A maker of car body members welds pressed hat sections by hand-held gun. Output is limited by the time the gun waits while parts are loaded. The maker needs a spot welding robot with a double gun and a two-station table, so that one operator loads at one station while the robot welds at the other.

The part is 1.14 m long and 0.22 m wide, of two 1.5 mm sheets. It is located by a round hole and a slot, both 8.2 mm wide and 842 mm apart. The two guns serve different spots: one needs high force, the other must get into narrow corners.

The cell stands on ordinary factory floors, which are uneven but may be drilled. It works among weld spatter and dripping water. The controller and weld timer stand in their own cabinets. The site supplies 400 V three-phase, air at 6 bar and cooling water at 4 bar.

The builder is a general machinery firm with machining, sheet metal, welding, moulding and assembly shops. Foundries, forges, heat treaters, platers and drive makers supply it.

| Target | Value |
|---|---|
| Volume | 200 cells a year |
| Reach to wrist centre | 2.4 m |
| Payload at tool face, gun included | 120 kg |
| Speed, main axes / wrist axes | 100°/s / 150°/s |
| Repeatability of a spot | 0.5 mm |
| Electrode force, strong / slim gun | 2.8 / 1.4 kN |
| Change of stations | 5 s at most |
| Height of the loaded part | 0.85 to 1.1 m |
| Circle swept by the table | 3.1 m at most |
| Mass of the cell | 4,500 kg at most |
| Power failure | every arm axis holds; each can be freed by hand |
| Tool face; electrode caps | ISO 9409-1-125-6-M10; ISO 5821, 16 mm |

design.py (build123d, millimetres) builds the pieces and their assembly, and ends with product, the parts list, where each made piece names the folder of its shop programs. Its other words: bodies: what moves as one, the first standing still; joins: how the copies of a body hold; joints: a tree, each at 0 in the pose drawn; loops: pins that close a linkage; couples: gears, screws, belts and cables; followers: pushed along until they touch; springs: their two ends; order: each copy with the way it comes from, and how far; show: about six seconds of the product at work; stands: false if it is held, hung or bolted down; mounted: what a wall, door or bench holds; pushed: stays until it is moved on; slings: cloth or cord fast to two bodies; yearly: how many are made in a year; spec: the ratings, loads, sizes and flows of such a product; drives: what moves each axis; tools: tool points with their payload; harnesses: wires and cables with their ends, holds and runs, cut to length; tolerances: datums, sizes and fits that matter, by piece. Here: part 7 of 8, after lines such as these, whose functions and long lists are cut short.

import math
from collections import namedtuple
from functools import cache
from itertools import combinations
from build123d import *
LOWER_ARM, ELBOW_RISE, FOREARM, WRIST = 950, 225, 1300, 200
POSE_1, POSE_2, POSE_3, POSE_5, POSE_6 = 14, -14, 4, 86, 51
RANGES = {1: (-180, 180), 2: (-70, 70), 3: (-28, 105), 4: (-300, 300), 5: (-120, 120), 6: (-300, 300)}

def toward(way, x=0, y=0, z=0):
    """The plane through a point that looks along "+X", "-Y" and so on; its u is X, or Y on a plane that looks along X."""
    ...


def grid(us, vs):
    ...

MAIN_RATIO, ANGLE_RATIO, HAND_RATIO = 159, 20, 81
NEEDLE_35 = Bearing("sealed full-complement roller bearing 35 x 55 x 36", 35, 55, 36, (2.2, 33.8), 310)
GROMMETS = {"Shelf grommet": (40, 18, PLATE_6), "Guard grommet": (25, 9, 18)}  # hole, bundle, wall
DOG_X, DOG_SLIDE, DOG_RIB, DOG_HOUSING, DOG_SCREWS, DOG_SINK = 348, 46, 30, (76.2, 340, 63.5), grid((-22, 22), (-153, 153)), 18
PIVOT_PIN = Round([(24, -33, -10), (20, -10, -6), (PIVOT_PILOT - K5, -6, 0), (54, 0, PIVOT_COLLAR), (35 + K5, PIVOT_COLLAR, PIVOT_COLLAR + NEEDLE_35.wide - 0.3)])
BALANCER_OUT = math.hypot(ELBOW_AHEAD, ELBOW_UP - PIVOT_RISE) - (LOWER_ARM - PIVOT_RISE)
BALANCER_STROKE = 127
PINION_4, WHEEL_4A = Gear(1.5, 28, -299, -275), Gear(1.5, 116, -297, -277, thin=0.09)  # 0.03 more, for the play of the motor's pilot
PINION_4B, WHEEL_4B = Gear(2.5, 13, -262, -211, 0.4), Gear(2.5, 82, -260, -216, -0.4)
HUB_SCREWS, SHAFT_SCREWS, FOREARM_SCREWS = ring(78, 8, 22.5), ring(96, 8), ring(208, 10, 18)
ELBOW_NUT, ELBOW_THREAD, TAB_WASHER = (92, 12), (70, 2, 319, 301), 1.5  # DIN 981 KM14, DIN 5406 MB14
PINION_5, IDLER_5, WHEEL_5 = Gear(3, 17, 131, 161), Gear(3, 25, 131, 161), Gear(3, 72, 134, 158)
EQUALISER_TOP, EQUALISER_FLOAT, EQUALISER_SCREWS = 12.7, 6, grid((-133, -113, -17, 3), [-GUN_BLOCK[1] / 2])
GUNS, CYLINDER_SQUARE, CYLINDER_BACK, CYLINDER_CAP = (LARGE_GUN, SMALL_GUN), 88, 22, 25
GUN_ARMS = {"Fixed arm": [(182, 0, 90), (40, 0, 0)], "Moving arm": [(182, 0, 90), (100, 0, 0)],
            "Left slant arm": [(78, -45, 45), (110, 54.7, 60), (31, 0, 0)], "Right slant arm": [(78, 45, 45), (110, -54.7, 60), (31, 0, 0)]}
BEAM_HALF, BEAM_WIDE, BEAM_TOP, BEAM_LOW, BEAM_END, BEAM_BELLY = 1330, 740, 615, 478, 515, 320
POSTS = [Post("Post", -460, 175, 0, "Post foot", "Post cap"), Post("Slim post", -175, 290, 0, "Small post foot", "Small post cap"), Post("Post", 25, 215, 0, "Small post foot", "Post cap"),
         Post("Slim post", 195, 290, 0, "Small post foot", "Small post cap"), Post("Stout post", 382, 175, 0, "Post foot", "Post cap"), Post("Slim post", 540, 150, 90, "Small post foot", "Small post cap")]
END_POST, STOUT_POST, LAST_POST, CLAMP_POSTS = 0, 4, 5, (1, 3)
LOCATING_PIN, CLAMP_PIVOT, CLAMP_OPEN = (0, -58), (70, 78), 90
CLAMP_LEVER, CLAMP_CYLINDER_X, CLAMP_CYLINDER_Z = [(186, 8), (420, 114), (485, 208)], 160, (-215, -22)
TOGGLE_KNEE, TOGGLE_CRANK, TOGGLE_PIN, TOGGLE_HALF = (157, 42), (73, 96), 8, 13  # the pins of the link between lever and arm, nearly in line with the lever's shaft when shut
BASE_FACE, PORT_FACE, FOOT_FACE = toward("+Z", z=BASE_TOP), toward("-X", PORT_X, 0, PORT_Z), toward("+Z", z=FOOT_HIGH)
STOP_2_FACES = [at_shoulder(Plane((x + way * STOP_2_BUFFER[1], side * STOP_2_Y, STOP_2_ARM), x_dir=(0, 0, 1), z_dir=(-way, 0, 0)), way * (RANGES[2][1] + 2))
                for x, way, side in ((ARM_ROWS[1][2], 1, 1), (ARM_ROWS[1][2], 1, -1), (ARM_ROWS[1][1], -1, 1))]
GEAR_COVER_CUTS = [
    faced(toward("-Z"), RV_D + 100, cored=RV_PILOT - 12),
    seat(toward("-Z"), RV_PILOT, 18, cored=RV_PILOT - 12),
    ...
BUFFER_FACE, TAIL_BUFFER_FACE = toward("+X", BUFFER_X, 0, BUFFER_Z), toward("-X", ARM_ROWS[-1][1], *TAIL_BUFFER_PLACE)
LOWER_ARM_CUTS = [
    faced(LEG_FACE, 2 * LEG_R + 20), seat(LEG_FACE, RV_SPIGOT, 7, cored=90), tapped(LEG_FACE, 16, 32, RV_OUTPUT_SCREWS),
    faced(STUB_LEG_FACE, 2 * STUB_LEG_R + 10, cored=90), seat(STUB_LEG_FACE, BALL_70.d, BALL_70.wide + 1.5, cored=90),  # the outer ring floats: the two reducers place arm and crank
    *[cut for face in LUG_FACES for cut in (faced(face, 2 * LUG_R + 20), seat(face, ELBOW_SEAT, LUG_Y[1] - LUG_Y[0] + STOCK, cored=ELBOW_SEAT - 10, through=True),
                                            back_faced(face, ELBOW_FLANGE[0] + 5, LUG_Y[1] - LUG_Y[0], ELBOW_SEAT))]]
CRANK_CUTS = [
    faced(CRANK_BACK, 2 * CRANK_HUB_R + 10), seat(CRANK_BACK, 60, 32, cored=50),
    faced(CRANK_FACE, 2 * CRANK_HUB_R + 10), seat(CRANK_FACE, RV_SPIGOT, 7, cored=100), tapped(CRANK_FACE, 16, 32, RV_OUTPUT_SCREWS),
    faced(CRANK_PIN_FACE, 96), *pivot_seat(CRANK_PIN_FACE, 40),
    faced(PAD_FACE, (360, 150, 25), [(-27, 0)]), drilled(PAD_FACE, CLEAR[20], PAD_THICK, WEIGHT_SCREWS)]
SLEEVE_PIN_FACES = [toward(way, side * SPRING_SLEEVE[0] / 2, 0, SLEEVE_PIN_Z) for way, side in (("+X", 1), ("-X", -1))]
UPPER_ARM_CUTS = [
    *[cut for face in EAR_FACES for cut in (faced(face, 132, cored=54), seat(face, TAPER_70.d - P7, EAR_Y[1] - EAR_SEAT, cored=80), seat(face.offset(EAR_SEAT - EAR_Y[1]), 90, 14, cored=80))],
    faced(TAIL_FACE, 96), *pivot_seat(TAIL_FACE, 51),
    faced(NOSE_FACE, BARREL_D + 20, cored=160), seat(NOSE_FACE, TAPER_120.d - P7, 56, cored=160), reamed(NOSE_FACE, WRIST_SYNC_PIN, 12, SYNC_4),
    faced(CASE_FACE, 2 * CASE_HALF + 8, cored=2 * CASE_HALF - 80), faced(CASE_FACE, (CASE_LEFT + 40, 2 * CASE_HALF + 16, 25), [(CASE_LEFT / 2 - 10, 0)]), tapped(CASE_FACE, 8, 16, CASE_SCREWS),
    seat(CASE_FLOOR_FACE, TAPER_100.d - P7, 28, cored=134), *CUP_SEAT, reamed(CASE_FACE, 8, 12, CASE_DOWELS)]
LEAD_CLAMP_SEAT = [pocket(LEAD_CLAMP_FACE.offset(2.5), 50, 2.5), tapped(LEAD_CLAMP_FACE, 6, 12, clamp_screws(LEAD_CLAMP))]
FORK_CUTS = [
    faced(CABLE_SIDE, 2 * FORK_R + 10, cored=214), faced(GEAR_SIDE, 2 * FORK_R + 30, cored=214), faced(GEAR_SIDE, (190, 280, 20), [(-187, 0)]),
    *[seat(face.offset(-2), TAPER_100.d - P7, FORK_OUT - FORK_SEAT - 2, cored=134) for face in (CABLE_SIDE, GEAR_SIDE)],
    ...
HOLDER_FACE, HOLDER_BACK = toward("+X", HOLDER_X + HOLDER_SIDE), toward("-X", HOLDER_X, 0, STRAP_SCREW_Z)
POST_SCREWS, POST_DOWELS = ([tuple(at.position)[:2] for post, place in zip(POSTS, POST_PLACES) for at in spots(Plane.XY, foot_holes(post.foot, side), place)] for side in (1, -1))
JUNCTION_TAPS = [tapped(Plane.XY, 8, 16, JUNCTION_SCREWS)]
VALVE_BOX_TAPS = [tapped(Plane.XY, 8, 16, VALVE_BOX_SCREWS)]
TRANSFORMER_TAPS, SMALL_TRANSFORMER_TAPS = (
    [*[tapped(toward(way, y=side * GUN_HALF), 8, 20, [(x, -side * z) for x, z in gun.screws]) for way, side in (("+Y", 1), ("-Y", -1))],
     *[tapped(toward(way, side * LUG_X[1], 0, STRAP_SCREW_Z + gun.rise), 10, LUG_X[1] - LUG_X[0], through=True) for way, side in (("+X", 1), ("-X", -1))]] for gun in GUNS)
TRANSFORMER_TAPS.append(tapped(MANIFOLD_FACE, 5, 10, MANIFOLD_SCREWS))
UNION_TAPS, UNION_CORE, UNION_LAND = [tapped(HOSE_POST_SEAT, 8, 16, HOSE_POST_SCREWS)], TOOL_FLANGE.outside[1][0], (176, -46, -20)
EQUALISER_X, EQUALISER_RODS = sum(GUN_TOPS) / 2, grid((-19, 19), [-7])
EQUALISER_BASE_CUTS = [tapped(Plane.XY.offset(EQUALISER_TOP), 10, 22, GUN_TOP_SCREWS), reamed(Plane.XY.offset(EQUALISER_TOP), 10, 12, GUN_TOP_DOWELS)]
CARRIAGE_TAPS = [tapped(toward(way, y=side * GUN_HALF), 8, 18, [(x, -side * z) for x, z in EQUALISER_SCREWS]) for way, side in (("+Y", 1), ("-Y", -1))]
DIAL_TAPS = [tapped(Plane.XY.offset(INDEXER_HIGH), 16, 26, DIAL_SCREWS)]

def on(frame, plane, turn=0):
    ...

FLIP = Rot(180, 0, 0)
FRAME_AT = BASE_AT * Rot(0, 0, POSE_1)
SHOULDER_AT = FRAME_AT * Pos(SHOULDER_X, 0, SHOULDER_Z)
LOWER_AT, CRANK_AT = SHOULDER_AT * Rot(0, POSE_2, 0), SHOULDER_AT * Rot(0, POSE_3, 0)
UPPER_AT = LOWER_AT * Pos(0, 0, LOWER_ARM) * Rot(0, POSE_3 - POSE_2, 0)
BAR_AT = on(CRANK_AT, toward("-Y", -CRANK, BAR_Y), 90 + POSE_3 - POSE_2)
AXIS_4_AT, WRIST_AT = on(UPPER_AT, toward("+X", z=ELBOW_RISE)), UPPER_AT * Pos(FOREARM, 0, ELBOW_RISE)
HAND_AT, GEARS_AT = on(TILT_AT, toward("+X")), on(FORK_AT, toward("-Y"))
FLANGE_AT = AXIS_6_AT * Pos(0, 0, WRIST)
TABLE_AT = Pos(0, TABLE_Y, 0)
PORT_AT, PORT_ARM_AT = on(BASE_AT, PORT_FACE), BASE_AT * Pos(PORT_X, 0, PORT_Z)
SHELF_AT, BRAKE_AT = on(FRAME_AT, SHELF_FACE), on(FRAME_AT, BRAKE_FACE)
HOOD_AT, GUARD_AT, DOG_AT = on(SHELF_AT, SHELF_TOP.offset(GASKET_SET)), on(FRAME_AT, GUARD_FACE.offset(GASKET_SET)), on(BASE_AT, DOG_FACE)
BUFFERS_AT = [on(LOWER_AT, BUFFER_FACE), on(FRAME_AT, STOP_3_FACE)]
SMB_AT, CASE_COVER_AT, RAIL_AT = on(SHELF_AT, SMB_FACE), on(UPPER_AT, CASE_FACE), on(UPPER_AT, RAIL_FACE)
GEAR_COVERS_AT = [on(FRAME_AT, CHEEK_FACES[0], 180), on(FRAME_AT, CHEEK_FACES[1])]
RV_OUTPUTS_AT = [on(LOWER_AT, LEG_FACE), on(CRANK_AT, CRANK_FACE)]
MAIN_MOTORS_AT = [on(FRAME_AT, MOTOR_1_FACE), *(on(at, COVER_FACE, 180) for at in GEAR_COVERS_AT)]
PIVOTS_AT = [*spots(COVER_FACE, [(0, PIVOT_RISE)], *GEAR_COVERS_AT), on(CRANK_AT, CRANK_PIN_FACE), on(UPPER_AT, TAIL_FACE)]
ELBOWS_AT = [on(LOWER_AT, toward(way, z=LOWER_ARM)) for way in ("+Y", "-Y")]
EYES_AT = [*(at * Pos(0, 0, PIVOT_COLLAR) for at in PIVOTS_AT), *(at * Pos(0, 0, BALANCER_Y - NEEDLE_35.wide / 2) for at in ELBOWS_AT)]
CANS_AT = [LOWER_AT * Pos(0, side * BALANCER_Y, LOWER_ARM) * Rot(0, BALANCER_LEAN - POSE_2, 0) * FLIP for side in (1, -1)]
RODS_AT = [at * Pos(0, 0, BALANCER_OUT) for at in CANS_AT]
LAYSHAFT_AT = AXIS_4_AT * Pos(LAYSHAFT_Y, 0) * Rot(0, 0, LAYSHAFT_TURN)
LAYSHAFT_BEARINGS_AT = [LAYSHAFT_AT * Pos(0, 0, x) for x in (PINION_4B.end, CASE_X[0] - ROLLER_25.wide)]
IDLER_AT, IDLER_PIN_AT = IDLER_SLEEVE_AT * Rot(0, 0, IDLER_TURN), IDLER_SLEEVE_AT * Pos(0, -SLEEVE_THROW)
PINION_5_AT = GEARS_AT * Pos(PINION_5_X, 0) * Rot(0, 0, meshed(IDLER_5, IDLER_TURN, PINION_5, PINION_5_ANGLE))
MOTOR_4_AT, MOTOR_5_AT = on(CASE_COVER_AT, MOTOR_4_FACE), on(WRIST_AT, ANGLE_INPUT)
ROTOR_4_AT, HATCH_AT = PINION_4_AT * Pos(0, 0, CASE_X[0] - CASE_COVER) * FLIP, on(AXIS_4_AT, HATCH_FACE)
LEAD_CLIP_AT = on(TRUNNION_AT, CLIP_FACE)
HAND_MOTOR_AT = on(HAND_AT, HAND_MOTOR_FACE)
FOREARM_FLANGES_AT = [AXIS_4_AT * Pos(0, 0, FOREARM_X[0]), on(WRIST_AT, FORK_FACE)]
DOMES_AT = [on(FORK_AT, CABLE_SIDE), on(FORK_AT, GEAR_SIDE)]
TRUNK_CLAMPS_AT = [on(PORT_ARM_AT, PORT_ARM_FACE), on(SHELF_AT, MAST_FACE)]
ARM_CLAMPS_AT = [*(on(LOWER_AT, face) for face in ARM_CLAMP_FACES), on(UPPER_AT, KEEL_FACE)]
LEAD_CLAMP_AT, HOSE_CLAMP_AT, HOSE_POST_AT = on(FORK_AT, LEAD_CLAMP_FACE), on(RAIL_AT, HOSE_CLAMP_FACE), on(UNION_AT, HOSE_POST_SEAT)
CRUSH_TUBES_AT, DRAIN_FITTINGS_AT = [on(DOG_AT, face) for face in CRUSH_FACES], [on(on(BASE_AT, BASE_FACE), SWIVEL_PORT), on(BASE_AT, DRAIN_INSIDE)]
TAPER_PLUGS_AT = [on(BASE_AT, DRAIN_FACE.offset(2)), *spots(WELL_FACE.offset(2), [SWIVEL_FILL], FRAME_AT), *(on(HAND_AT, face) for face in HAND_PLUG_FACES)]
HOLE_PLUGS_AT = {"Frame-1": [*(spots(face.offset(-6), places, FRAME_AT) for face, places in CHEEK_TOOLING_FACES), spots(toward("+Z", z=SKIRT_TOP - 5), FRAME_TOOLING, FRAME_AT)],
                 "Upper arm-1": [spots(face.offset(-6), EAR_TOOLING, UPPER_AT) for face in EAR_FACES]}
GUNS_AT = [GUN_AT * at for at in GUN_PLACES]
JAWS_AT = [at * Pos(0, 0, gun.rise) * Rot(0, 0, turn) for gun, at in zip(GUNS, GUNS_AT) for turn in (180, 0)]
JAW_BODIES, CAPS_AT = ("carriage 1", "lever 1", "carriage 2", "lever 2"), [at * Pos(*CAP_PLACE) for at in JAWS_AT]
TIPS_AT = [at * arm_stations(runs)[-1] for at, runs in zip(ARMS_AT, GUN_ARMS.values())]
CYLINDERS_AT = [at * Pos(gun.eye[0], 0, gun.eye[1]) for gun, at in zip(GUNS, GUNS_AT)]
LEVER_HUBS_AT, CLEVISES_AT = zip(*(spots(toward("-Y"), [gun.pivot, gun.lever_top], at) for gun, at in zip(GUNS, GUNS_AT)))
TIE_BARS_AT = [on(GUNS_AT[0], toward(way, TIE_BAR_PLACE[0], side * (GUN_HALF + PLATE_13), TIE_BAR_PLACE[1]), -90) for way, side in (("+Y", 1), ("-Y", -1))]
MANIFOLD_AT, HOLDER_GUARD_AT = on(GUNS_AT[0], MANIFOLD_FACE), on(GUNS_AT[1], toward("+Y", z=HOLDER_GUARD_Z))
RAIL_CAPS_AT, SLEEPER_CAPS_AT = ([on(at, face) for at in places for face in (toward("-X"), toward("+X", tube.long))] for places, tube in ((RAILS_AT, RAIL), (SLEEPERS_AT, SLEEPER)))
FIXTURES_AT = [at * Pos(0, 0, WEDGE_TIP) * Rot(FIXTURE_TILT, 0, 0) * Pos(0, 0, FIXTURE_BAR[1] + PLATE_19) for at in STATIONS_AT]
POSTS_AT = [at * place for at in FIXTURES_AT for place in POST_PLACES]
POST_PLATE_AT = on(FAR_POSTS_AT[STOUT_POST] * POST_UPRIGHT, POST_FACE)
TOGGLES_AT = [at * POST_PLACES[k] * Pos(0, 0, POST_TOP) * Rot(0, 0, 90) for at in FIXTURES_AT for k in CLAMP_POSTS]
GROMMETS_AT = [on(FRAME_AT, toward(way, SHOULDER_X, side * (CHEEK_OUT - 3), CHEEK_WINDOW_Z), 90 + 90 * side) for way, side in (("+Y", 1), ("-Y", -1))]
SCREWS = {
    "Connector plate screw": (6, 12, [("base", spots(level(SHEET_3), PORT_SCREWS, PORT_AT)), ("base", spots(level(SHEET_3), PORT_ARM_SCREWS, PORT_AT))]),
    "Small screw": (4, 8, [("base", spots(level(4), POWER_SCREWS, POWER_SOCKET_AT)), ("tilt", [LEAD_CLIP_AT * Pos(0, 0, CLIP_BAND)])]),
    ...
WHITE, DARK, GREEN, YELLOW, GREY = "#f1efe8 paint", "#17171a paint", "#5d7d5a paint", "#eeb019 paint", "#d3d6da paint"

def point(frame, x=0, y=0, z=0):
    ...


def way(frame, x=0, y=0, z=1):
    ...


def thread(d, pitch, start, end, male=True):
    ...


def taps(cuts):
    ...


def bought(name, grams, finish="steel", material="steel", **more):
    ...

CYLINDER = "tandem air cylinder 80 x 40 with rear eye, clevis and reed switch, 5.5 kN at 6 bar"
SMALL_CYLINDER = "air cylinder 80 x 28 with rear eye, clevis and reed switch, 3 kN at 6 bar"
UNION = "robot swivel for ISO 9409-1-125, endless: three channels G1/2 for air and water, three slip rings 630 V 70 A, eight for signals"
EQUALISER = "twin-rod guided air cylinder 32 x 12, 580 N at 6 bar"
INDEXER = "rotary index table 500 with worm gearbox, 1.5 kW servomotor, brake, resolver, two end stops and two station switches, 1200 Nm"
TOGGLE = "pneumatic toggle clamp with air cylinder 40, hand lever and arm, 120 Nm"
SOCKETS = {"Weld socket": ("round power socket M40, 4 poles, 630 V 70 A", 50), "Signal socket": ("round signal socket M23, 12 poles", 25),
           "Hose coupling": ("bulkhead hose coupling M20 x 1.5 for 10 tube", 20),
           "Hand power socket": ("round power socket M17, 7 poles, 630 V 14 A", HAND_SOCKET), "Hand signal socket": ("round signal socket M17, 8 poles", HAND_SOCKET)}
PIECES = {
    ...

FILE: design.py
    "Power socket": bought("heavy-duty socket, size 24 B, with modules for 28 poles, 690 V 40 A", 420, "aluminium", "aluminium"),
    **{name: bought(sold, 5 * d, "nickel", "brass", threads=[thread(d, 1.5, 0, -22)]) for name, (sold, d) in SOCKETS.items()},
    **{f"{name} nut": bought(f"hex lock nut M{d}x1.5", round(0.65 * d), "nickel", "brass", threads=[thread(d, 1.5, 0, -5, False)]) for name, (_, d) in SOCKETS.items()},
    "Junction box": bought("terminal box with hose couplings, power and signal sockets, 630 V 70 A", 3500, WHITE, "aluminium", threads=taps(JUNCTION_TAPS)),
    "Valve box": bought("gun supply box with two pressure regulators, two 5/2 solenoid valves 24 V, two equaliser regulators, water manifold, flow switch and sockets", 4500, WHITE, "aluminium", threads=taps(VALVE_BOX_TAPS)),
    "Rotary union rotor": bought(UNION, 4500), "Rotary union stator": bought(UNION, 4000, GREY, "aluminium", threads=taps(UNION_TAPS)),
    **{name: bought(f"welding transformer 400 V to {rating}, water cooled, with thermostat, cable gland and water ports for both arms", grams, WHITE, threads=taps(cuts))
       for name, rating, grams, cuts in (("Transformer", "5 V, 22 kVA", 17000, TRANSFORMER_TAPS), ("Small transformer", "3 V, 10 kVA", 8000, SMALL_TRANSFORMER_TAPS))},
    "Water manifold": bought("flanged brass cooling water manifold with three throttles and push-in ports for 8 mm tube", 900, "brass", "brass"),
    "Small cylinder barrel": bought(SMALL_CYLINDER, 1800, "aluminium", "aluminium"), "Small cylinder rod": bought(SMALL_CYLINDER, 1000, "chrome"),
    "Cylinder barrel": bought(CYLINDER, 3200, "aluminium", "aluminium"), "Cylinder rod": bought(CYLINDER, 1700, "chrome"),
    "Equaliser base": bought(EQUALISER, 2000, "aluminium", "aluminium", threads=taps(EQUALISER_BASE_CUTS)), "Equaliser carriage": bought(EQUALISER, 1400, "aluminium", "aluminium", threads=taps(CARRIAGE_TAPS)),
    "Shunt": bought("braided tinned copper strap 50 x 12, 230 long", 950, "tin", "copper"),
    "Short electrode": bought("electrode shank 30 with cap ISO 5821 16", 50, "copper", "copper"), "Long electrode": bought("electrode shank 70 with cap ISO 5821 16", 98, "copper", "copper"),
    "Levelling foot": bought("machine levelling foot M24 with floor plate 210", 5500, GREEN, threads=[thread(24, 3, 36, 120)]),
    "Indexer case": bought(INDEXER, 190000, GREEN, "cast iron"), "Indexer dial": bought(INDEXER, 90000, GREEN, threads=taps(DIAL_TAPS)),
    "Toggle clamp": bought(TOGGLE, 3200, "blackened steel"), "Clamp arm": bought(TOGGLE, 1700), "Clamp lever": bought(TOGGLE, 900, "blackened steel"), "Clamp link": bought(TOGGLE, 130),
    "Clamp cylinder": bought(TOGGLE, 900, "aluminium", "aluminium"),
    "Workpiece": bought("pressed car body member, hat section", 3300, "zinc steel", prop=True),
    "Forearm grommet": bought("split cable grommet 48 x 12", 85, "black rubber", "rubber NBR"),
    "Window grommet": bought("split cable grommet 120 x 64, two holes", 160, "black rubber", "rubber NBR"),
    **{name: bought(f"split cable grommet {d} x {bore}", 15, "black rubber", "rubber NBR") for name, (d, bore, _) in GROMMETS.items()},
    "Button boot": bought("sealing boot for a push button, snap-in, 11", 1, "black rubber", "rubber EPDM"),
    "Table valve box": bought("steel box 260 x 260 x 100 with a 5/2 solenoid valve 24 V and a pressure switch", 3500, GREY),
    "Floor terminal box": bought("steel terminal box 300 x 400 x 125 with fused terminals, earth stud and air inlet", 5000, GREY),
}

PLANNED_THREADS = {"Pivot pin": [thread(24, 3, *PIVOT_PIN.outside[0][1:])], "Elbow shaft": [thread(*ELBOW_THREAD)],
                   "Gear cover": taps(GEAR_COVER_CUTS), "Crank": taps(CRANK_CUTS), "Upper arm": taps(UPPER_ARM_CUTS),
                   "Lower arm": taps(LOWER_ARM_CUTS), "Wrist fork": taps(FORK_CUTS + LEAD_CLAMP_SEAT)}
for name, threads in PLANNED_THREADS.items():
    PIECES[name]["threads"] = threads


# ---------------------------------------------------------------- Bodies and joins
def copies(names, *numbers):
    """Copies of the pieces in a list with commas."""
    return [f"{name}-{n}" for name in names.split(", ") for n in numbers or [1]]


def nth(names, n, size):
    """The nth set of so many copies."""
    return copies(names, *range(size * (n - 1) + 1, size * n + 1))


def own(names, n, *numbers):
    """Copies of the pieces that each gun has in a size of its own."""
    return copies(names if n == 1 else ", ".join(f"Small {name.lower()}" for name in names.split(", ")), *numbers)


def batch(name, k):
    sizes = [len(places) for _, places in SCREWS[name][2]]
    return copies(name, *range(sum(sizes[:k]) + 1, sum(sizes[:k + 1]) + 1))


def post_copies(k):
    """The foot, the tube and the cap of one of the table's posts."""
    *before, post = (2 * POSTS)[:k + 1]
    return [f"{name}-{1 + sum(name in other for other in before)}" for name in (post.foot, post.name, post.cap)]


def housing(motor, n):
    return copies(f"{motor} stator, {motor} brake, {motor} resolver", n)


CORE_PLUGS = {"Upper arm-1": copies("Core plug", *range(1, 9)), "Wrist fork-1": copies("Core plug", *range(9, 15)),
              "Tilt housing-1": copies("Core plug", *range(15, 19)) + copies("Small core plug", 1, 2, 3, 4)}
HOLE_PLUGS = {"Frame-1": copies("Hole plug", *range(1, 19)), "Upper arm-1": copies("Hole plug", *range(19, 31))}
BODIES = {
    "base": [],
    "dog": ["Stop dog-1"],
    "frame": [*copies("Frame, Slew inner ring, Swivel reducer output, Board shelf, Hood, Hood gasket, Shelf grommet, Measurement board, Brake release board, Button guard, Guard gasket, Guard grommet"),
              *copies("Trunk clamp, Taper plug, Arm buffer", 2), *copies("Shoulder reducer case, Gear cover, Window grommet, Pivot pin, Pivot bearing inner, Pivot washer", 1, 2),
              *copies("Oil plug, Standoff", *range(1, 9)), *copies("Button boot", *range(1, 8)), *copies("Motor O-ring, Shoulder buffer", 1, 2, 3), *copies("Swivel dowel", 3, 4),
              *HOLE_PLUGS["Frame-1"], *(part for n in (1, 2, 3) for part in housing("Main motor", n))],
    "lower arm": [*copies("Lower arm, Shoulder reducer output, Arm buffer, Tail buffer, Crank bearing outer"), *copies("Arm clamp, Elbow shaft, Elbow bearing inner, Elbow tab washer, Elbow lock nut", 1, 2),
                  *copies("Pivot bearing inner, Pivot washer", 5, 6)],
    "crank": [*copies("Crank, Crank journal, Crank bearing inner, Counterweight"), "Shoulder reducer output-2", *copies("Pivot pin, Pivot bearing inner, Pivot washer", 3)],
    "bar": ["Parallel bar-1", *copies("Pivot bearing outer", 3, 4)],
    "upper arm": [*copies("Upper arm, Case cover, Cable tube seal, Front bearing outer, Hub bearing outer, Forearm seal, Hose rail, Hose clamp, Hose boom, Hose collar, Junction box"), "Arm clamp-3",
                  *copies("Elbow bearing outer, Elbow inner seal, Elbow outer seal, Layshaft bearing outer, Bearing cup, Cup dowel, Case dowel", 1, 2), *copies("Pivot pin, Pivot bearing inner, Pivot washer", 4),
                  *copies("Oil plug", 9, 10), *CORE_PLUGS["Upper arm-1"], *HOLE_PLUGS["Upper arm-1"], *housing("Forearm motor", 1)],
    "layshaft": [*copies("Layshaft, First wheel, Layshaft key"), *copies("Layshaft bearing inner", 1, 2)],
    "forearm": [*copies("Tube shaft, Preload shim, Main wheel, Cable tube, Cable bush, Front bearing inner, Hub bearing inner, Shaft flange, Forearm grommet, Forearm tube, Forearm hatch, Wrist fork, Angle gear case"),
                *copies("Plug tab", 1, 2), *copies("Hand power socket, Hand signal socket, Hand power socket nut, Hand signal socket nut"),
                *copies("Pinion bearing outer, Idler pin, Idler sleeve, Idler washer, Idler bearing inner, Lead clamp, Wrist cover, Wrist dome"), *copies("Forearm flange, Barrel seal, Retainer washer", 1, 2),
                *copies("Hub bearing outer", 2, 3), *copies("Oil plug", *range(11, 16)), *CORE_PLUGS["Wrist fork-1"], *housing("Wrist motor", 1)],
    "pinion": copies("Pinion shaft, Pinion key, Pinion bearing inner, Angle gear output"),
    "idler": copies("Idler, Idler bearing outer"),
    "tilt": [*copies("Tilt housing, Tilt wheel, Trunnion, Lead clip, Hand adapter, Hand reducer case, Union stop, Rotary union stator, Hose post"), *copies("Preload shim, Hose collar", 2), *copies("Hub bearing inner", 2, 3), *copies("Taper plug", 3, 4),
             *CORE_PLUGS["Tilt housing-1"], *housing("Hand motor", 1)],
    "gun": [*copies("Tool flange, Hand reducer output, Rotary union rotor, Gun plate, Valve box, Tube clamp"), *copies("Tool dowel, Equaliser base, Gun dowel, Gun diamond pin", 1, 2)],
    "rotor 1": ["Main motor rotor-1", "Swivel reducer input-1"], "rotor 2": ["Main motor rotor-2", "Shoulder reducer input-1"],
    "rotor 3": ["Main motor rotor-3", "Shoulder reducer input-2"], "rotor 4": ["Forearm motor rotor-1", "Motor pinion-1"],
    "rotor 5": ["Wrist motor rotor-1", "Angle gear input-1"], "rotor 6": ["Hand motor rotor-1", "Hand reducer input-1"],
    "table": [*copies("Indexer dial, Beam hub, Beam top, Table clamp, Post plate"), *copies("Beam side, Belly strip, Fixture plate, Workpiece, Table valve box, Spatter shield", 1, 2),
              *copies("Beam rib, Fixture wedge, Fixture bar, Fixture dowel, Post gusset, Toggle clamp, Clamp cylinder, Locating pin", 1, 2, 3, 4), *copies("Eye bolt", *range(1, 7)),
              *(name for k in range(len(POSTS_AT)) for name in post_copies(k)), *nth("Post dowel", 1, 2 * len(POSTS_AT))],
}
# The arm, the lance and the electrode of each jaw.
JAW_TIPS = [(f"{arm}-1", arm.replace("arm", "lance-1"), electrode) for arm, electrode in zip(GUN_ARMS, ("Short electrode-1", "Long electrode-1", "Short electrode-2", "Short electrode-3"))]
JAW_KEYS = [[], [], ["Arm key-1"], ["Arm key-2"]]
for n in (1, 2):
    BODIES[f"can {n}"] = [*copies("Balancer can, Can head, Can foot, Can eye, Guide tube, Guide bush, Guide ring, Guide circlip, Outer spring, Inner spring", n), f"Pivot bearing outer-{n + 4}"]
    BODIES[f"rod {n}"] = copies("Balancer rod, Piston, Spring sleeve, Rod plug, Rod stud, Rod eye, Pivot bearing outer", n) + nth("Sleeve pin", n, 2)
    BODIES[f"cylinder {n}"] = own("Cylinder barrel", n)
    BODIES[f"ram {n}"] = own("Cylinder rod", n) + copies("Clevis pin", n)
    BODIES[f"lever {n}"] = own("Gun lever", n) + copies("Lever pad, Lever hub", n) + nth("Lever bush", n, 2)
    BODIES[f"carriage {n}"] = [*copies("Equaliser carriage, Anvil", n), *own("Transformer", n), *own("Gun side", n, 1, 2), *nth("Gun pin, Shunt", n, 2), *nth("Anvil dowel, Gun pin washer", n, 4),
                               *copies("Holder washer", 12 * n - 6, 12 * n), *(["Water manifold-1", *copies("Tie bar", 1, 2)] if n == 1 else ["Holder guard-1"])]
for k, (body, tips) in enumerate(zip(JAW_BODIES, JAW_TIPS), 1):
    BODIES[body] += [*copies("Insulator, Arm holder, Arm cap, Arm O-ring, Lance fitting", k), *nth("Water fitting", k, 2), *nth("Insulating sleeve", k, 4), *nth("Holder washer", k, 6)[:5], *tips, *JAW_KEYS[k - 1]]
    BODIES[f"clamp {k}"], BODIES[f"hand lever {k}"], BODIES[f"toggle {k}"] = copies("Clamp arm", k), copies("Clamp lever", k), copies("Clamp link", k)
for name, (_, _, batches) in SCREWS.items():
    for k, (body, _) in enumerate(batches):
        BODIES[body] += batch(name, k)

# Each bearing with what its inner and its outer ring are pressed into; the crank bearing floats in the lower arm.
BEARING_SEATS = [("Crank bearing", 1, "Crank journal-1"), ("Front bearing", 1, "Tube shaft-1", "Upper arm-1"), ("Hub bearing", 1, "Tube shaft-1", "Upper arm-1"),
                 ("Hub bearing", 2, "Trunnion-1", "Wrist fork-1"), ("Hub bearing", 3, "Tilt wheel-1", "Wrist fork-1"), ("Layshaft bearing", 1, "Layshaft-1", "Bearing cup-1"),
                 ("Layshaft bearing", 2, "Layshaft-1", "Bearing cup-2"), ("Pinion bearing", 1, "Pinion shaft-1", "Wrist fork-1"), ("Idler bearing", 1, "Idler sleeve-1", "Idler-1"),
                 *(("Elbow bearing", n, f"Elbow shaft-{n}", "Upper arm-1") for n in (1, 2)), *(("Pivot bearing", n, f"Pivot pin-{n}", f"Rod eye-{n}") for n in (1, 2)),
                 *(("Pivot bearing", n, f"Pivot pin-{n}", "Parallel bar-1") for n in (3, 4)), *(("Pivot bearing", n + 4, f"Elbow shaft-{n}", f"Can eye-{n}") for n in (1, 2))]


def joined(kind, firsts, seconds):
    return [[a, b, kind] for a in firsts for b in seconds]


# All welds are MAG fillet or butt welds. The flanges round oil and grease have liquid sealant, which is not listed
JOINS = [
    *([f"{name} {part}-{n}", seat_copy, "press"] for name, n, *seats in BEARING_SEATS for part, seat_copy in zip(("inner", "outer"), seats)),
    *joined("weld", copies("Floor rail", 1, 3), copies("Cross tube", 1, 2, 3, 4) + ["Sleeper-1"]), *joined("weld", copies("Floor rail", 2, 4), copies("Sleeper", 4, 5, 6) + ["Cross tube-5"]),
    *joined("weld", copies("Link tube", 1, 2), copies("Cross tube", 4, 5) + copies("Sleeper", 2, 3)),
    *joined("weld", ["Robot plate-1"], copies("Sleeper", 4, 5, 6)), *joined("weld", ["Table bed-1"], copies("Cross tube", 2, 3) + copies("Side guard, Front guard")),
    *(join for tube, cap, count in (("Floor rail", "Rail cap", 4), ("Sleeper", "Sleeper cap", 6)) for n in range(1, count + 1) for join in joined("weld", copies(tube, n), nth(cap, n, 2))),
    *([*copies("Beam side, Belly strip", n), "weld"] for n in (1, 2)),
    *([f"Foot lug-{n + 1}", f"Floor rail-{n // 2 + 1}", "weld"] for n in range(8)),
    *joined("weld", copies("Beam side", 1, 2), copies("Beam hub, Beam top") + copies("Beam rib", 1, 2, 3, 4)), *joined("weld", ["Beam top-1"], copies("Fixture wedge", 1, 2, 3, 4)),
    *(join for n in (1, 3) for join in joined("weld", copies("Fixture wedge", n, n + 1), copies("Fixture bar", n, n + 1))),
    *([tube, plate_copy, "weld"] for foot, tube, cap in map(post_copies, range(len(POSTS_AT))) for plate_copy in (foot, cap)),
    *(join for n in (1, 2) for join in joined("weld", nth("Post gusset", n, 2), post_copies((n - 1) * len(POSTS) + END_POST)[:2])),
    *joined("weld", ["Forearm tube-1"], copies("Forearm flange, Plug tab", 1, 2)), *(join for casting, plugs in (*CORE_PLUGS.items(), *HOLE_PLUGS.items()) for join in joined("press", [casting], plugs)),
    *joined("press", ["Upper arm-1"], ["Forearm seal-1", *copies("Elbow inner seal, Elbow outer seal", 1, 2)]), *joined("glue", ["Wrist fork-1"], copies("Barrel seal", 1, 2)),
    *([*copies(pair), "press"] for pair in ("Case cover, Cable tube seal", "Crank, Crank journal", "Main wheel, Cable tube", "Tool flange, Tool dowel", "Layshaft, First wheel")), ["Rotary union rotor-1", "Tool dowel-2", "press"],
    *joined("press", ["Upper arm-1"], copies("Case dowel", 1, 2)), ["Upper arm-1", "Bearing cup-1", "glue"], ["Case cover-1", "Bearing cup-2", "glue"], ["Cable tube-1", "Cable bush-1", "snap"],
    ["Forearm motor rotor-1", "Motor pinion-1", "glue"], ["Upper arm-1", "Cup dowel-1", "press"], ["Case cover-1", "Cup dowel-2", "press"],
    *joined("press", ["Base-1"], copies("Swivel dowel, Stop dowel", 1, 2)), *joined("press", ["Frame-1"], copies("Swivel dowel", 3, 4)), *joined("press", ["Lower arm-1"], copies("Elbow shaft", 1, 2)),
    *([*BODIES[f"rotor {n}"], "press"] for n in (1, 2, 3, 5, 6)),  # each input gear is keyed and held by a screw in the shaft's end before its motor goes on
    *([*copies(pair, n), "weld"] for n in (1, 2) for pair in ("Can head, Can eye", "Can head, Guide tube", "Can head, Balancer can", "Can foot, Balancer can", "Piston, Balancer rod", "Rod plug, Balancer rod")),
    *(join for n in (1, 2) for join in joined("weld", own("Gun lever", n), copies("Lever pad, Lever hub", n)) + joined("press", copies("Lever hub", n), nth("Lever bush", n, 2))),
    *([*BODIES[f"ram {n}"], "press"] for n in (1, 2)),
    *(join for n in (1, 2) for join in joined("press", copies("Balancer rod", n), nth("Sleeve pin", n, 2))),
    *([*copies("Guide tube, Guide bush", n), "solder"] for n in (1, 2)),  # silver brazed with a torch
    *(join for k, (arm, lance, electrode) in enumerate(JAW_TIPS, 1) for join in (*joined("clamp", copies("Arm holder, Arm cap", k), [arm]), [f"Lance fitting-{k}", lance, "press"], [arm, electrode, "press"])),
    *(join for n in (1, 2) for join in joined("press", [f"Anvil-{n}"], nth("Anvil dowel", n, 4)) + joined("press", [f"Equaliser base-{n}"], copies("Gun dowel, Gun diamond pin", n))),
    *(join for n in (1, 2) for join in joined("press", [f"Fixture plate-{n}"], nth("Fixture dowel", n, 2) + nth("Post dowel", n, len(POST_DOWELS)))),
    *([post_copies(start + k)[2], f"Locating pin-{n}", "press"] for n, (start, k) in enumerate(grid((0, len(POSTS)), (END_POST, STOUT_POST)), 1)),
]


# ---------------------------------------------------------------- Joints
def hinge(name, fixed, moves, frame, axis=(0, 0, 1), **more):
    return {"name": name, "type": "hinge", "on": fixed, "moves": moves, "at": point(frame), "axis": way(frame, *axis), **more}


def travel(axis, pose):
    return [end - pose for end in RANGES[axis]]


ACROSS = (0, 1, 0)
JOINTS = [
    hinge("axis 1", "base", "frame", on(FRAME_AT, BASE_FACE), range=travel(1, POSE_1)),
    hinge("stop dog", "base", "dog", DOG_AT, ACROSS, type="slide", range=[-DOG_SLIDE, DOG_SLIDE]),
    hinge("axis 2", "frame", "lower arm", SHOULDER_AT, ACROSS, range=travel(2, POSE_2), after={"axis 3": -POSE_3}),
    hinge("axis 3", "frame", "crank", SHOULDER_AT, ACROSS, range=travel(3, POSE_3), after={"axis 2": sum(RANGES[3]) / 2 - POSE_2}),
    hinge("elbow", "lower arm", "upper arm", UPPER_AT, ACROSS),
    hinge("bar pin", "crank", "bar", BAR_AT),
    hinge("axis 4", "upper arm", "forearm", AXIS_4_AT, range=travel(4, 0)),
    hinge("axis 5", "forearm", "tilt", WRIST_AT, ACROSS, range=travel(5, POSE_5)),
    hinge("axis 6", "tilt", "gun", FLANGE_AT, range=travel(6, POSE_6)),
    *(hinge(f"motor {n}", "frame", f"rotor {n}", at) for n, at in enumerate(MAIN_MOTORS_AT, 1)),
    hinge("layshaft", "upper arm", "layshaft", LAYSHAFT_BEARINGS_AT[0]), hinge("motor 4", "upper arm", "rotor 4", ROTOR_4_AT, (0, 0, -1)),
    hinge("idler", "forearm", "idler", IDLER_AT * Pos(0, 0, IDLER_5.start)), hinge("pinion", "forearm", "pinion", PINION_5_AT),
    hinge("motor 5", "forearm", "rotor 5", MOTOR_5_AT), hinge("motor 6", "tilt", "rotor 6", HAND_MOTOR_AT),
    hinge("table", "base", "table", TABLE_AT * Pos(0, 0, BEAM_LOW), range=[0, 180]),
    *(hinge(f"clamp {n}", "table", f"clamp {n}", at * Pos(CLAMP_PIVOT[0], 0, CLAMP_PIVOT[1]), ACROSS, range=[0, CLAMP_OPEN]) for n, at in enumerate(TOGGLES_AT, 1)),
    *(hinge(f"hand lever {n}", "table", f"hand lever {n}", at * Pos(CLAMP_LEVER[0][0], 0, CLAMP_LEVER[0][1]), ACROSS) for n, at in enumerate(TOGGLES_AT, 1)),
    *(hinge(f"toggle {n}", f"hand lever {n}", f"toggle {n}", at * Pos(TOGGLE_KNEE[0], TOGGLE_HALF / 2, TOGGLE_KNEE[1]), ACROSS) for n, at in enumerate(TOGGLES_AT, 1)),
]
for n in (1, 2):
    JOINTS += [hinge(f"balancer swing {n}", "lower arm", f"can {n}", CANS_AT[n - 1], ACROSS),
               hinge(f"balancer pull {n}", f"can {n}", f"rod {n}", RODS_AT[n - 1], type="slide", range=[-BALANCER_OUT - 4, BALANCER_STROKE - BALANCER_OUT]),
               hinge(f"equaliser {n}", "gun", f"carriage {n}", GUNS_AT[n - 1] * Pos(EQUALISER_X, *EQUALISER_RODS[0]), (-1, 0, 0), type="slide", range=[-EQUALISER_FLOAT, EQUALISER_FLOAT]),
               hinge(f"cylinder swing {n}", f"carriage {n}", f"cylinder {n}", CYLINDERS_AT[n - 1], ACROSS),
               hinge(f"gun stroke {n}", f"cylinder {n}", f"ram {n}", CYLINDERS_AT[n - 1], (-1, 0, 0), type="slide", range=[0, GUNS[n - 1].stroke]),
               hinge(f"jaw {n}", f"carriage {n}", f"lever {n}", LEVER_HUBS_AT[n - 1])]
LOOPS = [{"between": pair, "at": point(at), "axis": way(at)} for pair, at in (
    (["bar", "upper arm"], BAR_AT * Pos(LOWER_ARM, 0)), *(([f"rod {n}", "frame"], EYES_AT[n - 1] * Pos(0, 0, NEEDLE_35.wide / 2)) for n in (1, 2)),
    *(([f"ram {n}", f"lever {n}"], CLEVISES_AT[n - 1]) for n in (1, 2)),
    *(([f"toggle {n}", f"clamp {n}"], on(at, toward("+Y", TOGGLE_CRANK[0], TOGGLE_HALF / 2, TOGGLE_CRANK[1]))) for n, at in enumerate(TOGGLES_AT, 1)))]
COUPLES = [
    {"follows": "motor 1", "drive": "axis 1", "ratio": -MAIN_RATIO, "between": ["Swivel reducer input-1", "Swivel reducer output-1"], "unit": True},
    *({"follows": f"motor {n + 1}", "drive": f"axis {n + 1}", "ratio": side * MAIN_RATIO, "between": copies("Shoulder reducer input, Shoulder reducer output", n), "unit": True} for n, side in ((1, 1), (2, -1))),
    {"follows": "layshaft", "drive": "axis 4", "ratio": -WHEEL_4B.teeth / PINION_4B.teeth, "between": copies("Layshaft, Main wheel")},
    {"follows": "motor 4", "drive": "layshaft", "ratio": -WHEEL_4A.teeth / PINION_4.teeth, "between": copies("Motor pinion, First wheel")},
    {"follows": "idler", "drive": "axis 5", "ratio": -WHEEL_5.teeth / IDLER_5.teeth, "between": copies("Idler, Tilt wheel")},
    {"follows": "pinion", "drive": "idler", "ratio": -IDLER_5.teeth / PINION_5.teeth, "between": copies("Pinion shaft, Idler")},
    {"follows": "motor 5", "drive": "pinion", "ratio": ANGLE_RATIO, "between": copies("Angle gear input, Angle gear output"), "unit": True},
    {"follows": "motor 6", "drive": "axis 6", "ratio": HAND_RATIO, "between": copies("Hand reducer input, Hand reducer output"), "unit": True},
]
# At 70 degrees, with the full payload, weight asks 6400 Nm of axis 2 and the balancers give 3060 of it; the bar takes the upper arm's moment to axis 3.
# The regulators stand at 5.2 and 6 bar: the large gun then presses with 3.1 kN, the small one with 1.6 kN.
DRIVES = [
    *({"joint": f"axis {axis}", "by": copies(f"{motor} stator, {motor} rotor", n), "rated": rated, "peak": peak, "speed": speed, "brake": True} for axis, motor, n, rated, peak, speed in (
        (1, "Main motor", 1, 3100, 7500, 100), (2, "Main motor", 2, 4400, 12000, 100), (3, "Main motor", 3, 4400, 12000, 100),
        (4, "Forearm motor", 1, 680, 1400, 210), (5, "Wrist motor", 1, 720, 1500, 150), (6, "Hand motor", 1, 345, 850, 210))),
    *({"joint": f"gun stroke {n}", "by": own("Cylinder barrel, Cylinder rod", n), "rated": force, "peak": force, "speed": 200} for n, force in ((1, 4800), (2, 3000))),
    *({"joint": f"equaliser {n}", "by": copies("Equaliser base, Equaliser carriage", n), "rated": 580, "peak": 580, "speed": 100} for n in (1, 2)),
    *({"joint": f"clamp {n}", "by": copies("Toggle clamp, Clamp arm", n), "rated": 120, "peak": 120, "speed": 120} for n in (1, 2, 3, 4)),
    {"joint": "table", "by": copies("Indexer case, Indexer dial"), "rated": 1200, "peak": 2400, "speed": 50, "brake": True},
]


# ---------------------------------------------------------------- Order of assembly
UP, DOWN, WORLD = (0, 0, 1), (0, 0, -1), Location()


def put(names, frame=WORLD, far=100, direction=UP):
    return {"put": names, "from": way(frame, *direction), "travel": far}


def steer(names, frame, *legs):
    """The way in round corners, given from the piece's place outward."""
    return {"put": names, "path": [[round(v, 4) for v in (frame * Pos(*leg)).position - frame.position] for leg in legs]}


def screw_in(name, k=0):
    d, length, batches = SCREWS[name]
    return put(batch(name, k), batches[k][1][0], length + d)


def group(name, steps, frame=WORLD, far=100, direction=UP):
    return [{"group": name, "steps": steps}, put([f"@{name}"], frame, far, direction)]


def first(names):
    return {"put": names}


def rings(bearing, n=1):
    return copies(f"{bearing} inner, {bearing} outer", n)


def whole(motor, n=1):
    return [*housing(motor, n), f"{motor} rotor-{n}"]


def hole_plug_steps(casting):
    return [put(HOLE_PLUGS[casting][6 * k:6 * k + 6], places[0], 20) for k, places in enumerate(HOLE_PLUGS_AT[casting])]


def shoulder_steps(n):
    at = GEAR_COVERS_AT[n - 1]
    return [put(copies("Shoulder reducer case, Shoulder reducer output", n), at, 200), screw_in("Shoulder output screw", n - 1),
            put(copies("Gear cover", n), at, 60), screw_in("Gear cover screw", n - 1), put(copies("Pivot pin", n), at, 50),
            put(nth("Oil plug", n, 4), at, 30), put(copies("Motor O-ring", n + 1), at, 30),
            *group(f"motor {n + 1}", [first(whole("Main motor", n + 1)), put(copies("Shoulder reducer input", n), at, 70, DOWN)], at, 120), screw_in("Main motor screw", n)]


def elbow_steps(n):
    at = ELBOWS_AT[n - 1]
    return [steer(copies("Elbow shaft", n), LOWER_AT, (0, (-1) ** n * 280, 0), (330, 0, -70)), screw_in("Elbow screw", n - 1), put(copies("Elbow inner seal", n), at, 200), put(rings("Elbow bearing", n), at, 200),
            put(copies("Elbow tab washer", n), at, 200), put(copies("Elbow lock nut", n), at, 200), put(copies("Elbow outer seal", n), at, 200)]


def pivot_steps(*numbers):
    return [step for n in numbers for step in (put(copies("Pivot washer", n), EYES_AT[n - 1], 20), screw_in("Pivot screw", n - 1))]


def balancer_steps(n):
    # The springs are shortened in a press while the foot is welded in
    at, side = CANS_AT[n - 1], ELBOWS_AT[n - 1]
    slide = lambda name, far=700: put(copies(name, n), at, far)
    pins = [put([pin], on(at, face), 20) for pin, face in zip(nth("Sleeve pin", n, 2), SLEEVE_PIN_FACES)]
    rod = group(f"rod {n}", [first(copies("Piston", n)), slide("Balancer rod", 30), slide("Rod plug", 50), slide("Spring sleeve"), *pins], at, 700)
    return [*group(f"balancer {n}", [first(copies("Can eye", n)), slide("Can head", 30), slide("Guide tube", 30), slide("Guide bush", 50), slide("Balancer can"), *rod,
                                     slide("Inner spring"), slide("Outer spring"), slide("Can foot", 150), slide("Guide ring", 150), slide("Guide circlip", 150),
                                     slide("Rod stud", 60), slide("Rod eye", 40), put(rings("Pivot bearing", n), side, 50), put(rings("Pivot bearing", n + 4), side, 50)], side, 60),
            *pivot_steps(n, n + 4)]


def jaw_steps(k):
    at, (arm, lance, electrode) = JAWS_AT[k - 1], JAW_TIPS[k - 1]
    outward = on(at, HOLDER_FACE)
    *washers, back, lug = nth("Holder washer", k, 6)
    holder = [first(copies("Arm holder", k)), put(copies("Lance fitting", k), at, 110, DOWN), put(copies("Arm O-ring", k), at, 80, DOWN), put([arm], at, 80, DOWN),
              {"put": [lance], "in_place": "threaded"}, put([electrode], TIPS_AT[k - 1], 80), *(put([key], outward, 20) for key in JAW_KEYS[k - 1]),
              put(copies("Arm cap", k), outward, 30), screw_in("Cap screw", k - 1), put(nth("Water fitting", k, 2), at, 20, ACROSS), put(nth("Insulating sleeve", k, 4), outward, 70),
              steer(copies("Shunt", k), at, (-20, 0, 0), (0, 0, 200)), put([back], outward, 10, DOWN), screw_in("Shunt screw", k - 1)]
    return [put(copies("Insulator", k), outward, 20), {"group": f"gun arm {k}", "steps": holder}, steer([f"@gun arm {k}"], at, (8, 0, 0), (0, 0, -220)), put(washers, outward, 10),
            screw_in("Holder screw", k - 1), *(steer(names, at, (out, 0, 0), (0, 0, -16), (0, 150, 0)) for names, out in (([lug], 14), (batch("Shunt screw", k + 3), 26)))]


def gun_side_steps(k, side):
    return [put(copies("Anvil dowel, Gun pin washer", 2 * k - 1, 2 * k), side, 40), screw_in("Gun side screw", k - 1), screw_in("Gun pin screw", k - 1)]


def gun_steps(n):
    at = GUNS_AT[n - 1]
    side = on(at, toward("-Y"))
    lever = group(f"gun lever {n}", [first(own("Gun lever", n)), put(copies("Lever pad", n), at, 30, (1, 0, 0)), put(copies("Lever hub", n), side, 120, DOWN),
                                     put(copies("Lever bush", 2 * n - 1), side, 30), put(copies("Lever bush", 2 * n), side, 30, DOWN),
                                     put(own("Cylinder barrel, Cylinder rod", n), at, 60, (-1, 0, 0)), put(copies("Clevis pin", n), side, 50)], side, 130)
    fittings = ([*(step for k, bar in enumerate(TIE_BARS_AT, 1) for step in (put(copies("Tie bar", k), bar, 30), screw_in("Gun fitting screw", k))), put(["Water manifold-1"], side, 40), screw_in("Manifold screw")],
                [put(["Holder guard-1"], HOLDER_GUARD_AT, 30), screw_in("Sheet screw", 3)])[n - 1]
    return [*group(f"gun {n}", [first(own("Gun side", n)), put([*nth("Gun pin", n, 2), *copies("Equaliser base, Equaliser carriage, Anvil", n), *own("Transformer", n)], side, 30),
                                *gun_side_steps(2 * n - 1, side * FLIP), *lever, put(own("Gun side", n, 2), side, 30), *gun_side_steps(2 * n, side),
                                *jaw_steps(2 * n - 1), *jaw_steps(2 * n), *fittings, put(copies("Gun dowel, Gun diamond pin", n), at, 30)], at, 60, DOWN), screw_in("Equaliser screw", n - 1)]


def post_steps(n, k):
    number = (n - 1) * len(POSTS) + k
    at, (foot, tube, cap) = FIXTURES_AT[n - 1], post_copies(number)
    gussets = [put(nth("Post gusset", n, 2), at, 250)] if k == END_POST else []
    return [*group(f"post {k + 1} of station {n}", [first([foot]), put([tube], at), *gussets, put([cap], at)], at, 300),
            *(steer([name], at, (0, 0, 45), (0, math.copysign(60, y - POSTS[k].y), 0), (0, 0, 280))
              for kind, places in (("Post dowel", POST_DOWELS), ("Post screw", POST_SCREWS)) for name, (_, y) in zip(nth(kind, number + 1, 2), places[2 * k:]))]


def fixture_steps(n):
    at = FIXTURES_AT[n - 1]
    shields = [steer(copies("Spatter shield", 1, 2), at, (0, 4, 0), (0, 0, 300)), screw_in("Sheet screw", 1), put(["Post plate-1"], POST_PLATE_AT, 20), screw_in("Sheet screw", 2)] if n == 2 else []
    return [put(copies("Fixture plate", n), at), put(nth("Eye bolt, Fixture dowel", n, 2), at, 40), screw_in("Fixture screw", n - 1),
            *(step for k in range(len(POSTS)) for step in post_steps(n, k)), *shields, put(nth("Locating pin", n, 2), at), put(copies("Workpiece", n), at),
            *(step for k in (2 * n - 1, 2 * n) for step in (
                put(copies("Toggle clamp, Clamp arm, Clamp lever, Clamp link, Clamp cylinder", k), at),
                *(steer([name], TOGGLES_AT[k - 1], (0, 0, 27), (0, 50 * side, 0), (0, 0, 250)) for name, side in zip(batch("Toggle clamp screw", k - 1), (-1, 1)))))]


def flange_screw_steps(k):
    """The screws come in from the side, between the forearm's two flanges."""
    at = FOREARM_FLANGES_AT[k - 1]
    return [{"put": [name], "path": [[60 * v for v in way(at)], [120 * v for v in way(at, *place, 0)]]} for name, place in zip(batch("Forearm screw", k), FOREARM_SCREWS)]


BACK = AXIS_4_AT * FLIP
ORDER = [
    first(copies("Foot lug", *range(1, 9))), put(copies("Floor rail", 1, 2, 3, 4)), put(copies("Cross tube", *range(1, 6)), far=150), put(copies("Link tube", 1, 2), far=150),
    put(copies("Sleeper", *range(1, 7))),
    *(put(copies(cap, *range(k + 1, len(places) + 1, 2)), places[k], 20) for cap, places in (("Rail cap", RAIL_CAPS_AT), ("Sleeper cap", SLEEPER_CAPS_AT)) for k in (0, 1)),
    put(copies("Robot plate, Table bed")), put(copies("Side guard, Front guard")), put(["Deck plate-1"]), screw_in("Sheet screw"), put(copies("Levelling foot", *range(1, 9)), direction=DOWN),
    put(copies("Foot nut", *range(1, 9))),
    *group("base", [first(["Base-1"]), put(["Taper plug-1"], TAPER_PLUGS_AT[0], 20), screw_in("Bonding screw"), put(copies("Slew outer ring, Slew inner ring")), screw_in("Slew ring screw"),
                    # A dial gauge on the inner ring goes round the reducer's case before its screws are tightened.
                    put(copies("Swivel dowel", 1, 2)), put(copies("Swivel reducer case, Swivel reducer output"), far=150), screw_in("Swivel case screw"),
                    *(put(copies("Drain fitting", n), at, 20) for n, at in enumerate(DRAIN_FITTINGS_AT, 1))]), put(copies("Anchor bolt", *range(1, 7))),
    put(copies("Stop dowel", 1, 2)), put(["Stop dog-1"]), put(["Stop housing-1"], far=120), screw_in("Stop housing screw"),
    put(copies("Crush tube", 1, 2)), put(copies("Stop buffer", 1, 2)), screw_in("Stop buffer screw"), screw_in("Stop buffer screw", 1),
    # The frame is screwed to the output, clocked in the output's bore through a full turn, and then screwed and dowelled to the ring.
    *group("frame", [first(["Frame-1"]), *hole_plug_steps("Frame-1")], far=200),
    screw_in("Swivel output screw"), screw_in("Slew ring screw", 1), put(copies("Swivel dowel", 3, 4), far=60), put(["Taper plug-2"], far=20),
    put(["Board shelf-1"]), screw_in("Shelf screw"), put(nth("Standoff", 1, 4), far=20), put(["Measurement board-1"], far=30), screw_in("Board screw"), put(["Hood gasket-1"], far=50),
    put(nth("Standoff", 2, 4), BRAKE_AT, 20), put(["Brake release board-1"], BRAKE_AT, 20), screw_in("Board screw", 1),
    *(put(copies("Shoulder buffer", n), on(FRAME_AT, face), 30) for n, face in enumerate(STOP_2_FACES, 1)), put(["Arm buffer-2"], BUFFERS_AT[1], 30), screw_in("Buffer screw", 1),
    *group("lower arm", [first(["Lower arm-1"]), put(["Arm buffer-1"], BUFFERS_AT[0], 30), screw_in("Buffer screw"), put(["Tail buffer-1"], on(LOWER_AT, TAIL_BUFFER_FACE), 30),
                         *group("crank", [first(["Crank-1"]), put(["Crank journal-1"], RV_OUTPUTS_AT[0], 50), put(rings("Crank bearing"), RV_OUTPUTS_AT[0], 30),
                                          put(["Pivot pin-3"], PIVOTS_AT[2], 50)], RV_OUTPUTS_AT[1], 150)], far=400),
    *shoulder_steps(1), *shoulder_steps(2),

    *group("upper arm", [
        first(["Upper arm-1"]), put(CORE_PLUGS["Upper arm-1"][:4], AXIS_4_AT, 60), put(CORE_PLUGS["Upper arm-1"][4:], BACK, 35), *hole_plug_steps("Upper arm-1"),
        put(rings("Front bearing"), AXIS_4_AT), put(["Forearm seal-1"], AXIS_4_AT), put(["Tube shaft-1"], AXIS_4_AT, 560), put(rings("Hub bearing"), BACK, 150),
        put(["Cup dowel-1"], BACK, 120), *group("bearing cup", [first(["Bearing cup-1"]), put(rings("Layshaft bearing"), BACK, 30)], BACK, 150), put(["Preload shim-1"], BACK, 120),
        *group("main wheel", [first(["Main wheel-1"]), put(["Cable tube-1"], BACK, 40)], BACK, 120), screw_in("Main wheel screw"),
        # Chilled in dry ice, the layshaft's journals shrink 0.028 and slide into their inner rings without a press.
        *group("layshaft", [first(["Layshaft-1"]), put(["Layshaft key-1"], LAYSHAFT_AT, 20, (1, 0, 0)), put(["First wheel-1"], BACK, 70)], BACK, 120), put(copies("Case dowel", 1, 2), BACK, 30),
        # The layshaft's bearings part at their inner rings, so that the cover comes off again with its cup.
        *group("case cover", [first(["Case cover-1"]), put(["Cup dowel-2"], AXIS_4_AT, 30), put(["Bearing cup-2"], AXIS_4_AT, 30), put(rings("Layshaft bearing", 2), AXIS_4_AT, 30)], BACK, 40),
        screw_in("Case cover screw"), put(["Cable tube seal-1", *copies("Oil plug", 9, 10)], BACK, 30), put(["Cable bush-1"], BACK, 30),
        *group("motor 4", [first(whole("Forearm motor")), put(["Motor pinion-1"], AXIS_4_AT, 50)], BACK, 80), screw_in("Forearm motor screw"),
        put(["Shaft flange-1"], AXIS_4_AT, 30), screw_in("Forearm screw"), put(["Pivot pin-4"], PIVOTS_AT[3], 50)], far=300),
    *elbow_steps(1), *elbow_steps(2),
    *group("bar", [first(["Parallel bar-1"]), put(rings("Pivot bearing", 3), BAR_AT, 50), put(rings("Pivot bearing", 4), BAR_AT, 50)], BAR_AT, 60), *pivot_steps(3, 4),
    put(["Counterweight-1"], CRANK_AT, 50, (-1, 0, 0)), screw_in("Counterweight screw"),
    *group("forearm", [first(["Forearm flange-1"]), put(["Forearm tube-1"], AXIS_4_AT, 20), put(copies("Plug tab", 1, 2), AXIS_4_AT, 400), put(["Forearm flange-2"], AXIS_4_AT, 20),
                       put(copies("Hand power socket, Hand signal socket"), AXIS_4_AT, 500), put(copies("Hand power socket nut, Hand signal socket nut"), AXIS_4_AT, 200, DOWN)], AXIS_4_AT, 40), *flange_screw_steps(1),
    *group("wrist", [
        first(["Wrist fork-1"]), put(CORE_PLUGS["Wrist fork-1"], AXIS_4_AT, 300), put(["Barrel seal-1"], DOMES_AT[1], 30), put(["Barrel seal-2"], DOMES_AT[0], 30),
        *group("tilt housing", [first(["Tilt housing-1"]), put(CORE_PLUGS["Tilt housing-1"][:4], GEARS_AT, 30), put(CORE_PLUGS["Tilt housing-1"][4:], HAND_AT, 30, DOWN)], AXIS_4_AT, 300),
        put(["Hub bearing outer-2"], DOMES_AT[0], 50), put(["Hub bearing outer-3"], GEARS_AT, 50), put(["Preload shim-2"], DOMES_AT[0], 60),
        *group("trunnion", [first(["Trunnion-1"]), put(["Hub bearing inner-2"], DOMES_AT[0], 60, DOWN)], DOMES_AT[0], 60), screw_in("Trunnion screw"),
        *group("tilt wheel", [first(["Tilt wheel-1"]), put(["Hub bearing inner-3"], GEARS_AT, 60, DOWN)], GEARS_AT, 60), screw_in("Tilt wheel screw"), put(copies("Angle gear case, Angle gear output, Angle gear input"), BACK, 220), screw_in("Angle gear screw"),
        put(whole("Wrist motor"), BACK, 80), screw_in("Wrist motor screw"),
        *group("pinion", [first(["Pinion shaft-1"]), put(rings("Pinion bearing"), GEARS_AT, 180, DOWN), put(["Pinion key-1"], PINION_5_AT, 20, (1, 0, 0))], GEARS_AT, 200),
        *(steer(copies("Retainer washer", n), GEARS_AT, (0, 3 * side, 0), (0, 0, 60)) for n, side in ((1, 1), (2, -1))), screw_in("Retainer screw"),
        *group("idler", [first(["Idler-1"]), put(rings("Idler bearing"), GEARS_AT, 40), put(["Idler sleeve-1"], GEARS_AT, 50), put(["Idler pin-1"], GEARS_AT, 70),
                         put(["Idler washer-1"], GEARS_AT, 30, DOWN)], GEARS_AT, 50), screw_in("Idler screw"),
        *group("hand drive", [first(["Hand adapter-1"]), put(whole("Hand motor"), HAND_MOTOR_AT, 60), screw_in("Hand motor screw"),
                              put(copies("Hand reducer case, Hand reducer output, Hand reducer input"), HAND_AT, 70),
                              *(put(copies("Taper plug", n), TAPER_PLUGS_AT[n - 1], 20) for n in (3, 4))], HAND_AT, 200), screw_in("Hand case screw"),
        put(["Union stop-1"], HAND_AT, 30), screw_in("Union stop screw"), put(["Tool flange-1"], HAND_AT, 30), screw_in("Tool flange screw"), put(["Tool dowel-1"], HAND_AT, 30),
        put(["Lead clip-1"], LEAD_CLIP_AT, 20), screw_in("Small screw", 1), put(["Lead clamp-1"], LEAD_CLAMP_AT, 30), screw_in("Wrist cover screw", 1)], AXIS_4_AT, 300),
    *flange_screw_steps(2), *balancer_steps(1), *balancer_steps(2),
    *group("hose rail", [first(["Hose rail-1"]), put(["Junction box-1"], RAIL_AT, 150, DOWN), screw_in("Rail screw", 1)], RAIL_AT, 200), screw_in("Rail screw"),
    # The arm's harness is drawn in here, with every cover off; it is fastened from the base upward.
    put(copies("Earth lock washer", 1, 2), PORT_AT, 10), screw_in("Earth screw"), screw_in("Earth screw", 1),
    *group("connector plate", [first(["Base bracket-1"]), put(["Connector plate-1"], PORT_AT, 20), screw_in("Connector plate screw", 1),
                               put([*copies("Power socket, Weld socket"), *copies("Signal socket", 1, 2), *copies("Hose coupling", 1, 2, 3)], PORT_AT, 40), screw_in("Small screw"),
                               put(["Weld socket nut-1", *copies("Signal socket nut", 1, 2), *copies("Hose coupling nut", 1, 2, 3)], PORT_AT, 40, DOWN),
                               put(["Trunk clamp-1"], far=60), screw_in("Trunk clamp screw")], PORT_AT, 320), screw_in("Connector plate screw"),
    put(["Trunk clamp-2"], TRUNK_CLAMPS_AT[1], 30), screw_in("Trunk clamp screw", 1), put(["Motor O-ring-1"], far=30),
    {"group": "motor 1", "steps": [first(whole("Main motor")), put(["Swivel reducer input-1"], direction=DOWN)]},
    steer(["@motor 1"], FRAME_AT, (0, 0, 195), (-48, 0, 0), (0, 700, 0)), steer(batch("Main motor screw", 0), FRAME_AT, (0, 0, 340), (-100, 0, 0), (0, 700, 0)),
    put(["Shelf grommet-1"], far=30), steer(["Hood-1"], FRAME_AT, (0, 0, 60), (0, 14, 0), (0, 0, 75), (450, 0, 0)), steer(batch("Hood screw", 0), FRAME_AT, (0, 0, 30), (450, 0, 0)),
    *(put(copies("Window grommet", n), at, 30) for n, at in enumerate(GROMMETS_AT, 1)), put(copies("Guard grommet, Guard gasket"), BRAKE_AT, 40),
    *group("button guard", [first(["Button guard-1"]), put(copies("Button boot", *range(1, 8)), BRAKE_AT, 30)], BRAKE_AT, 40), screw_in("Guard screw"),
    *(steer(names, LOWER_AT, (-300, 0, 0), (0, 700, 0)) for n in (1, 2) for names in (copies("Arm clamp", n), batch("Arm clamp screw", n - 1))),
    put(["Arm clamp-3"], ARM_CLAMPS_AT[2], 60), screw_in("Arm clamp screw", 2),
    steer(["Forearm grommet-1"], AXIS_4_AT, (0, 0, 200), (150, 0, 0)), put(["Forearm hatch-1"], HATCH_AT, 40), screw_in("Hatch screw"),
    put(["Wrist dome-1"], DOMES_AT[0], 60), screw_in("Dome screw"), put(copies("Oil plug", 11, 12), DOMES_AT[0], 20),
    put(["Wrist cover-1"], DOMES_AT[1], 60), screw_in("Wrist cover screw"), put(copies("Oil plug", 13, 14, 15), DOMES_AT[1], 20),
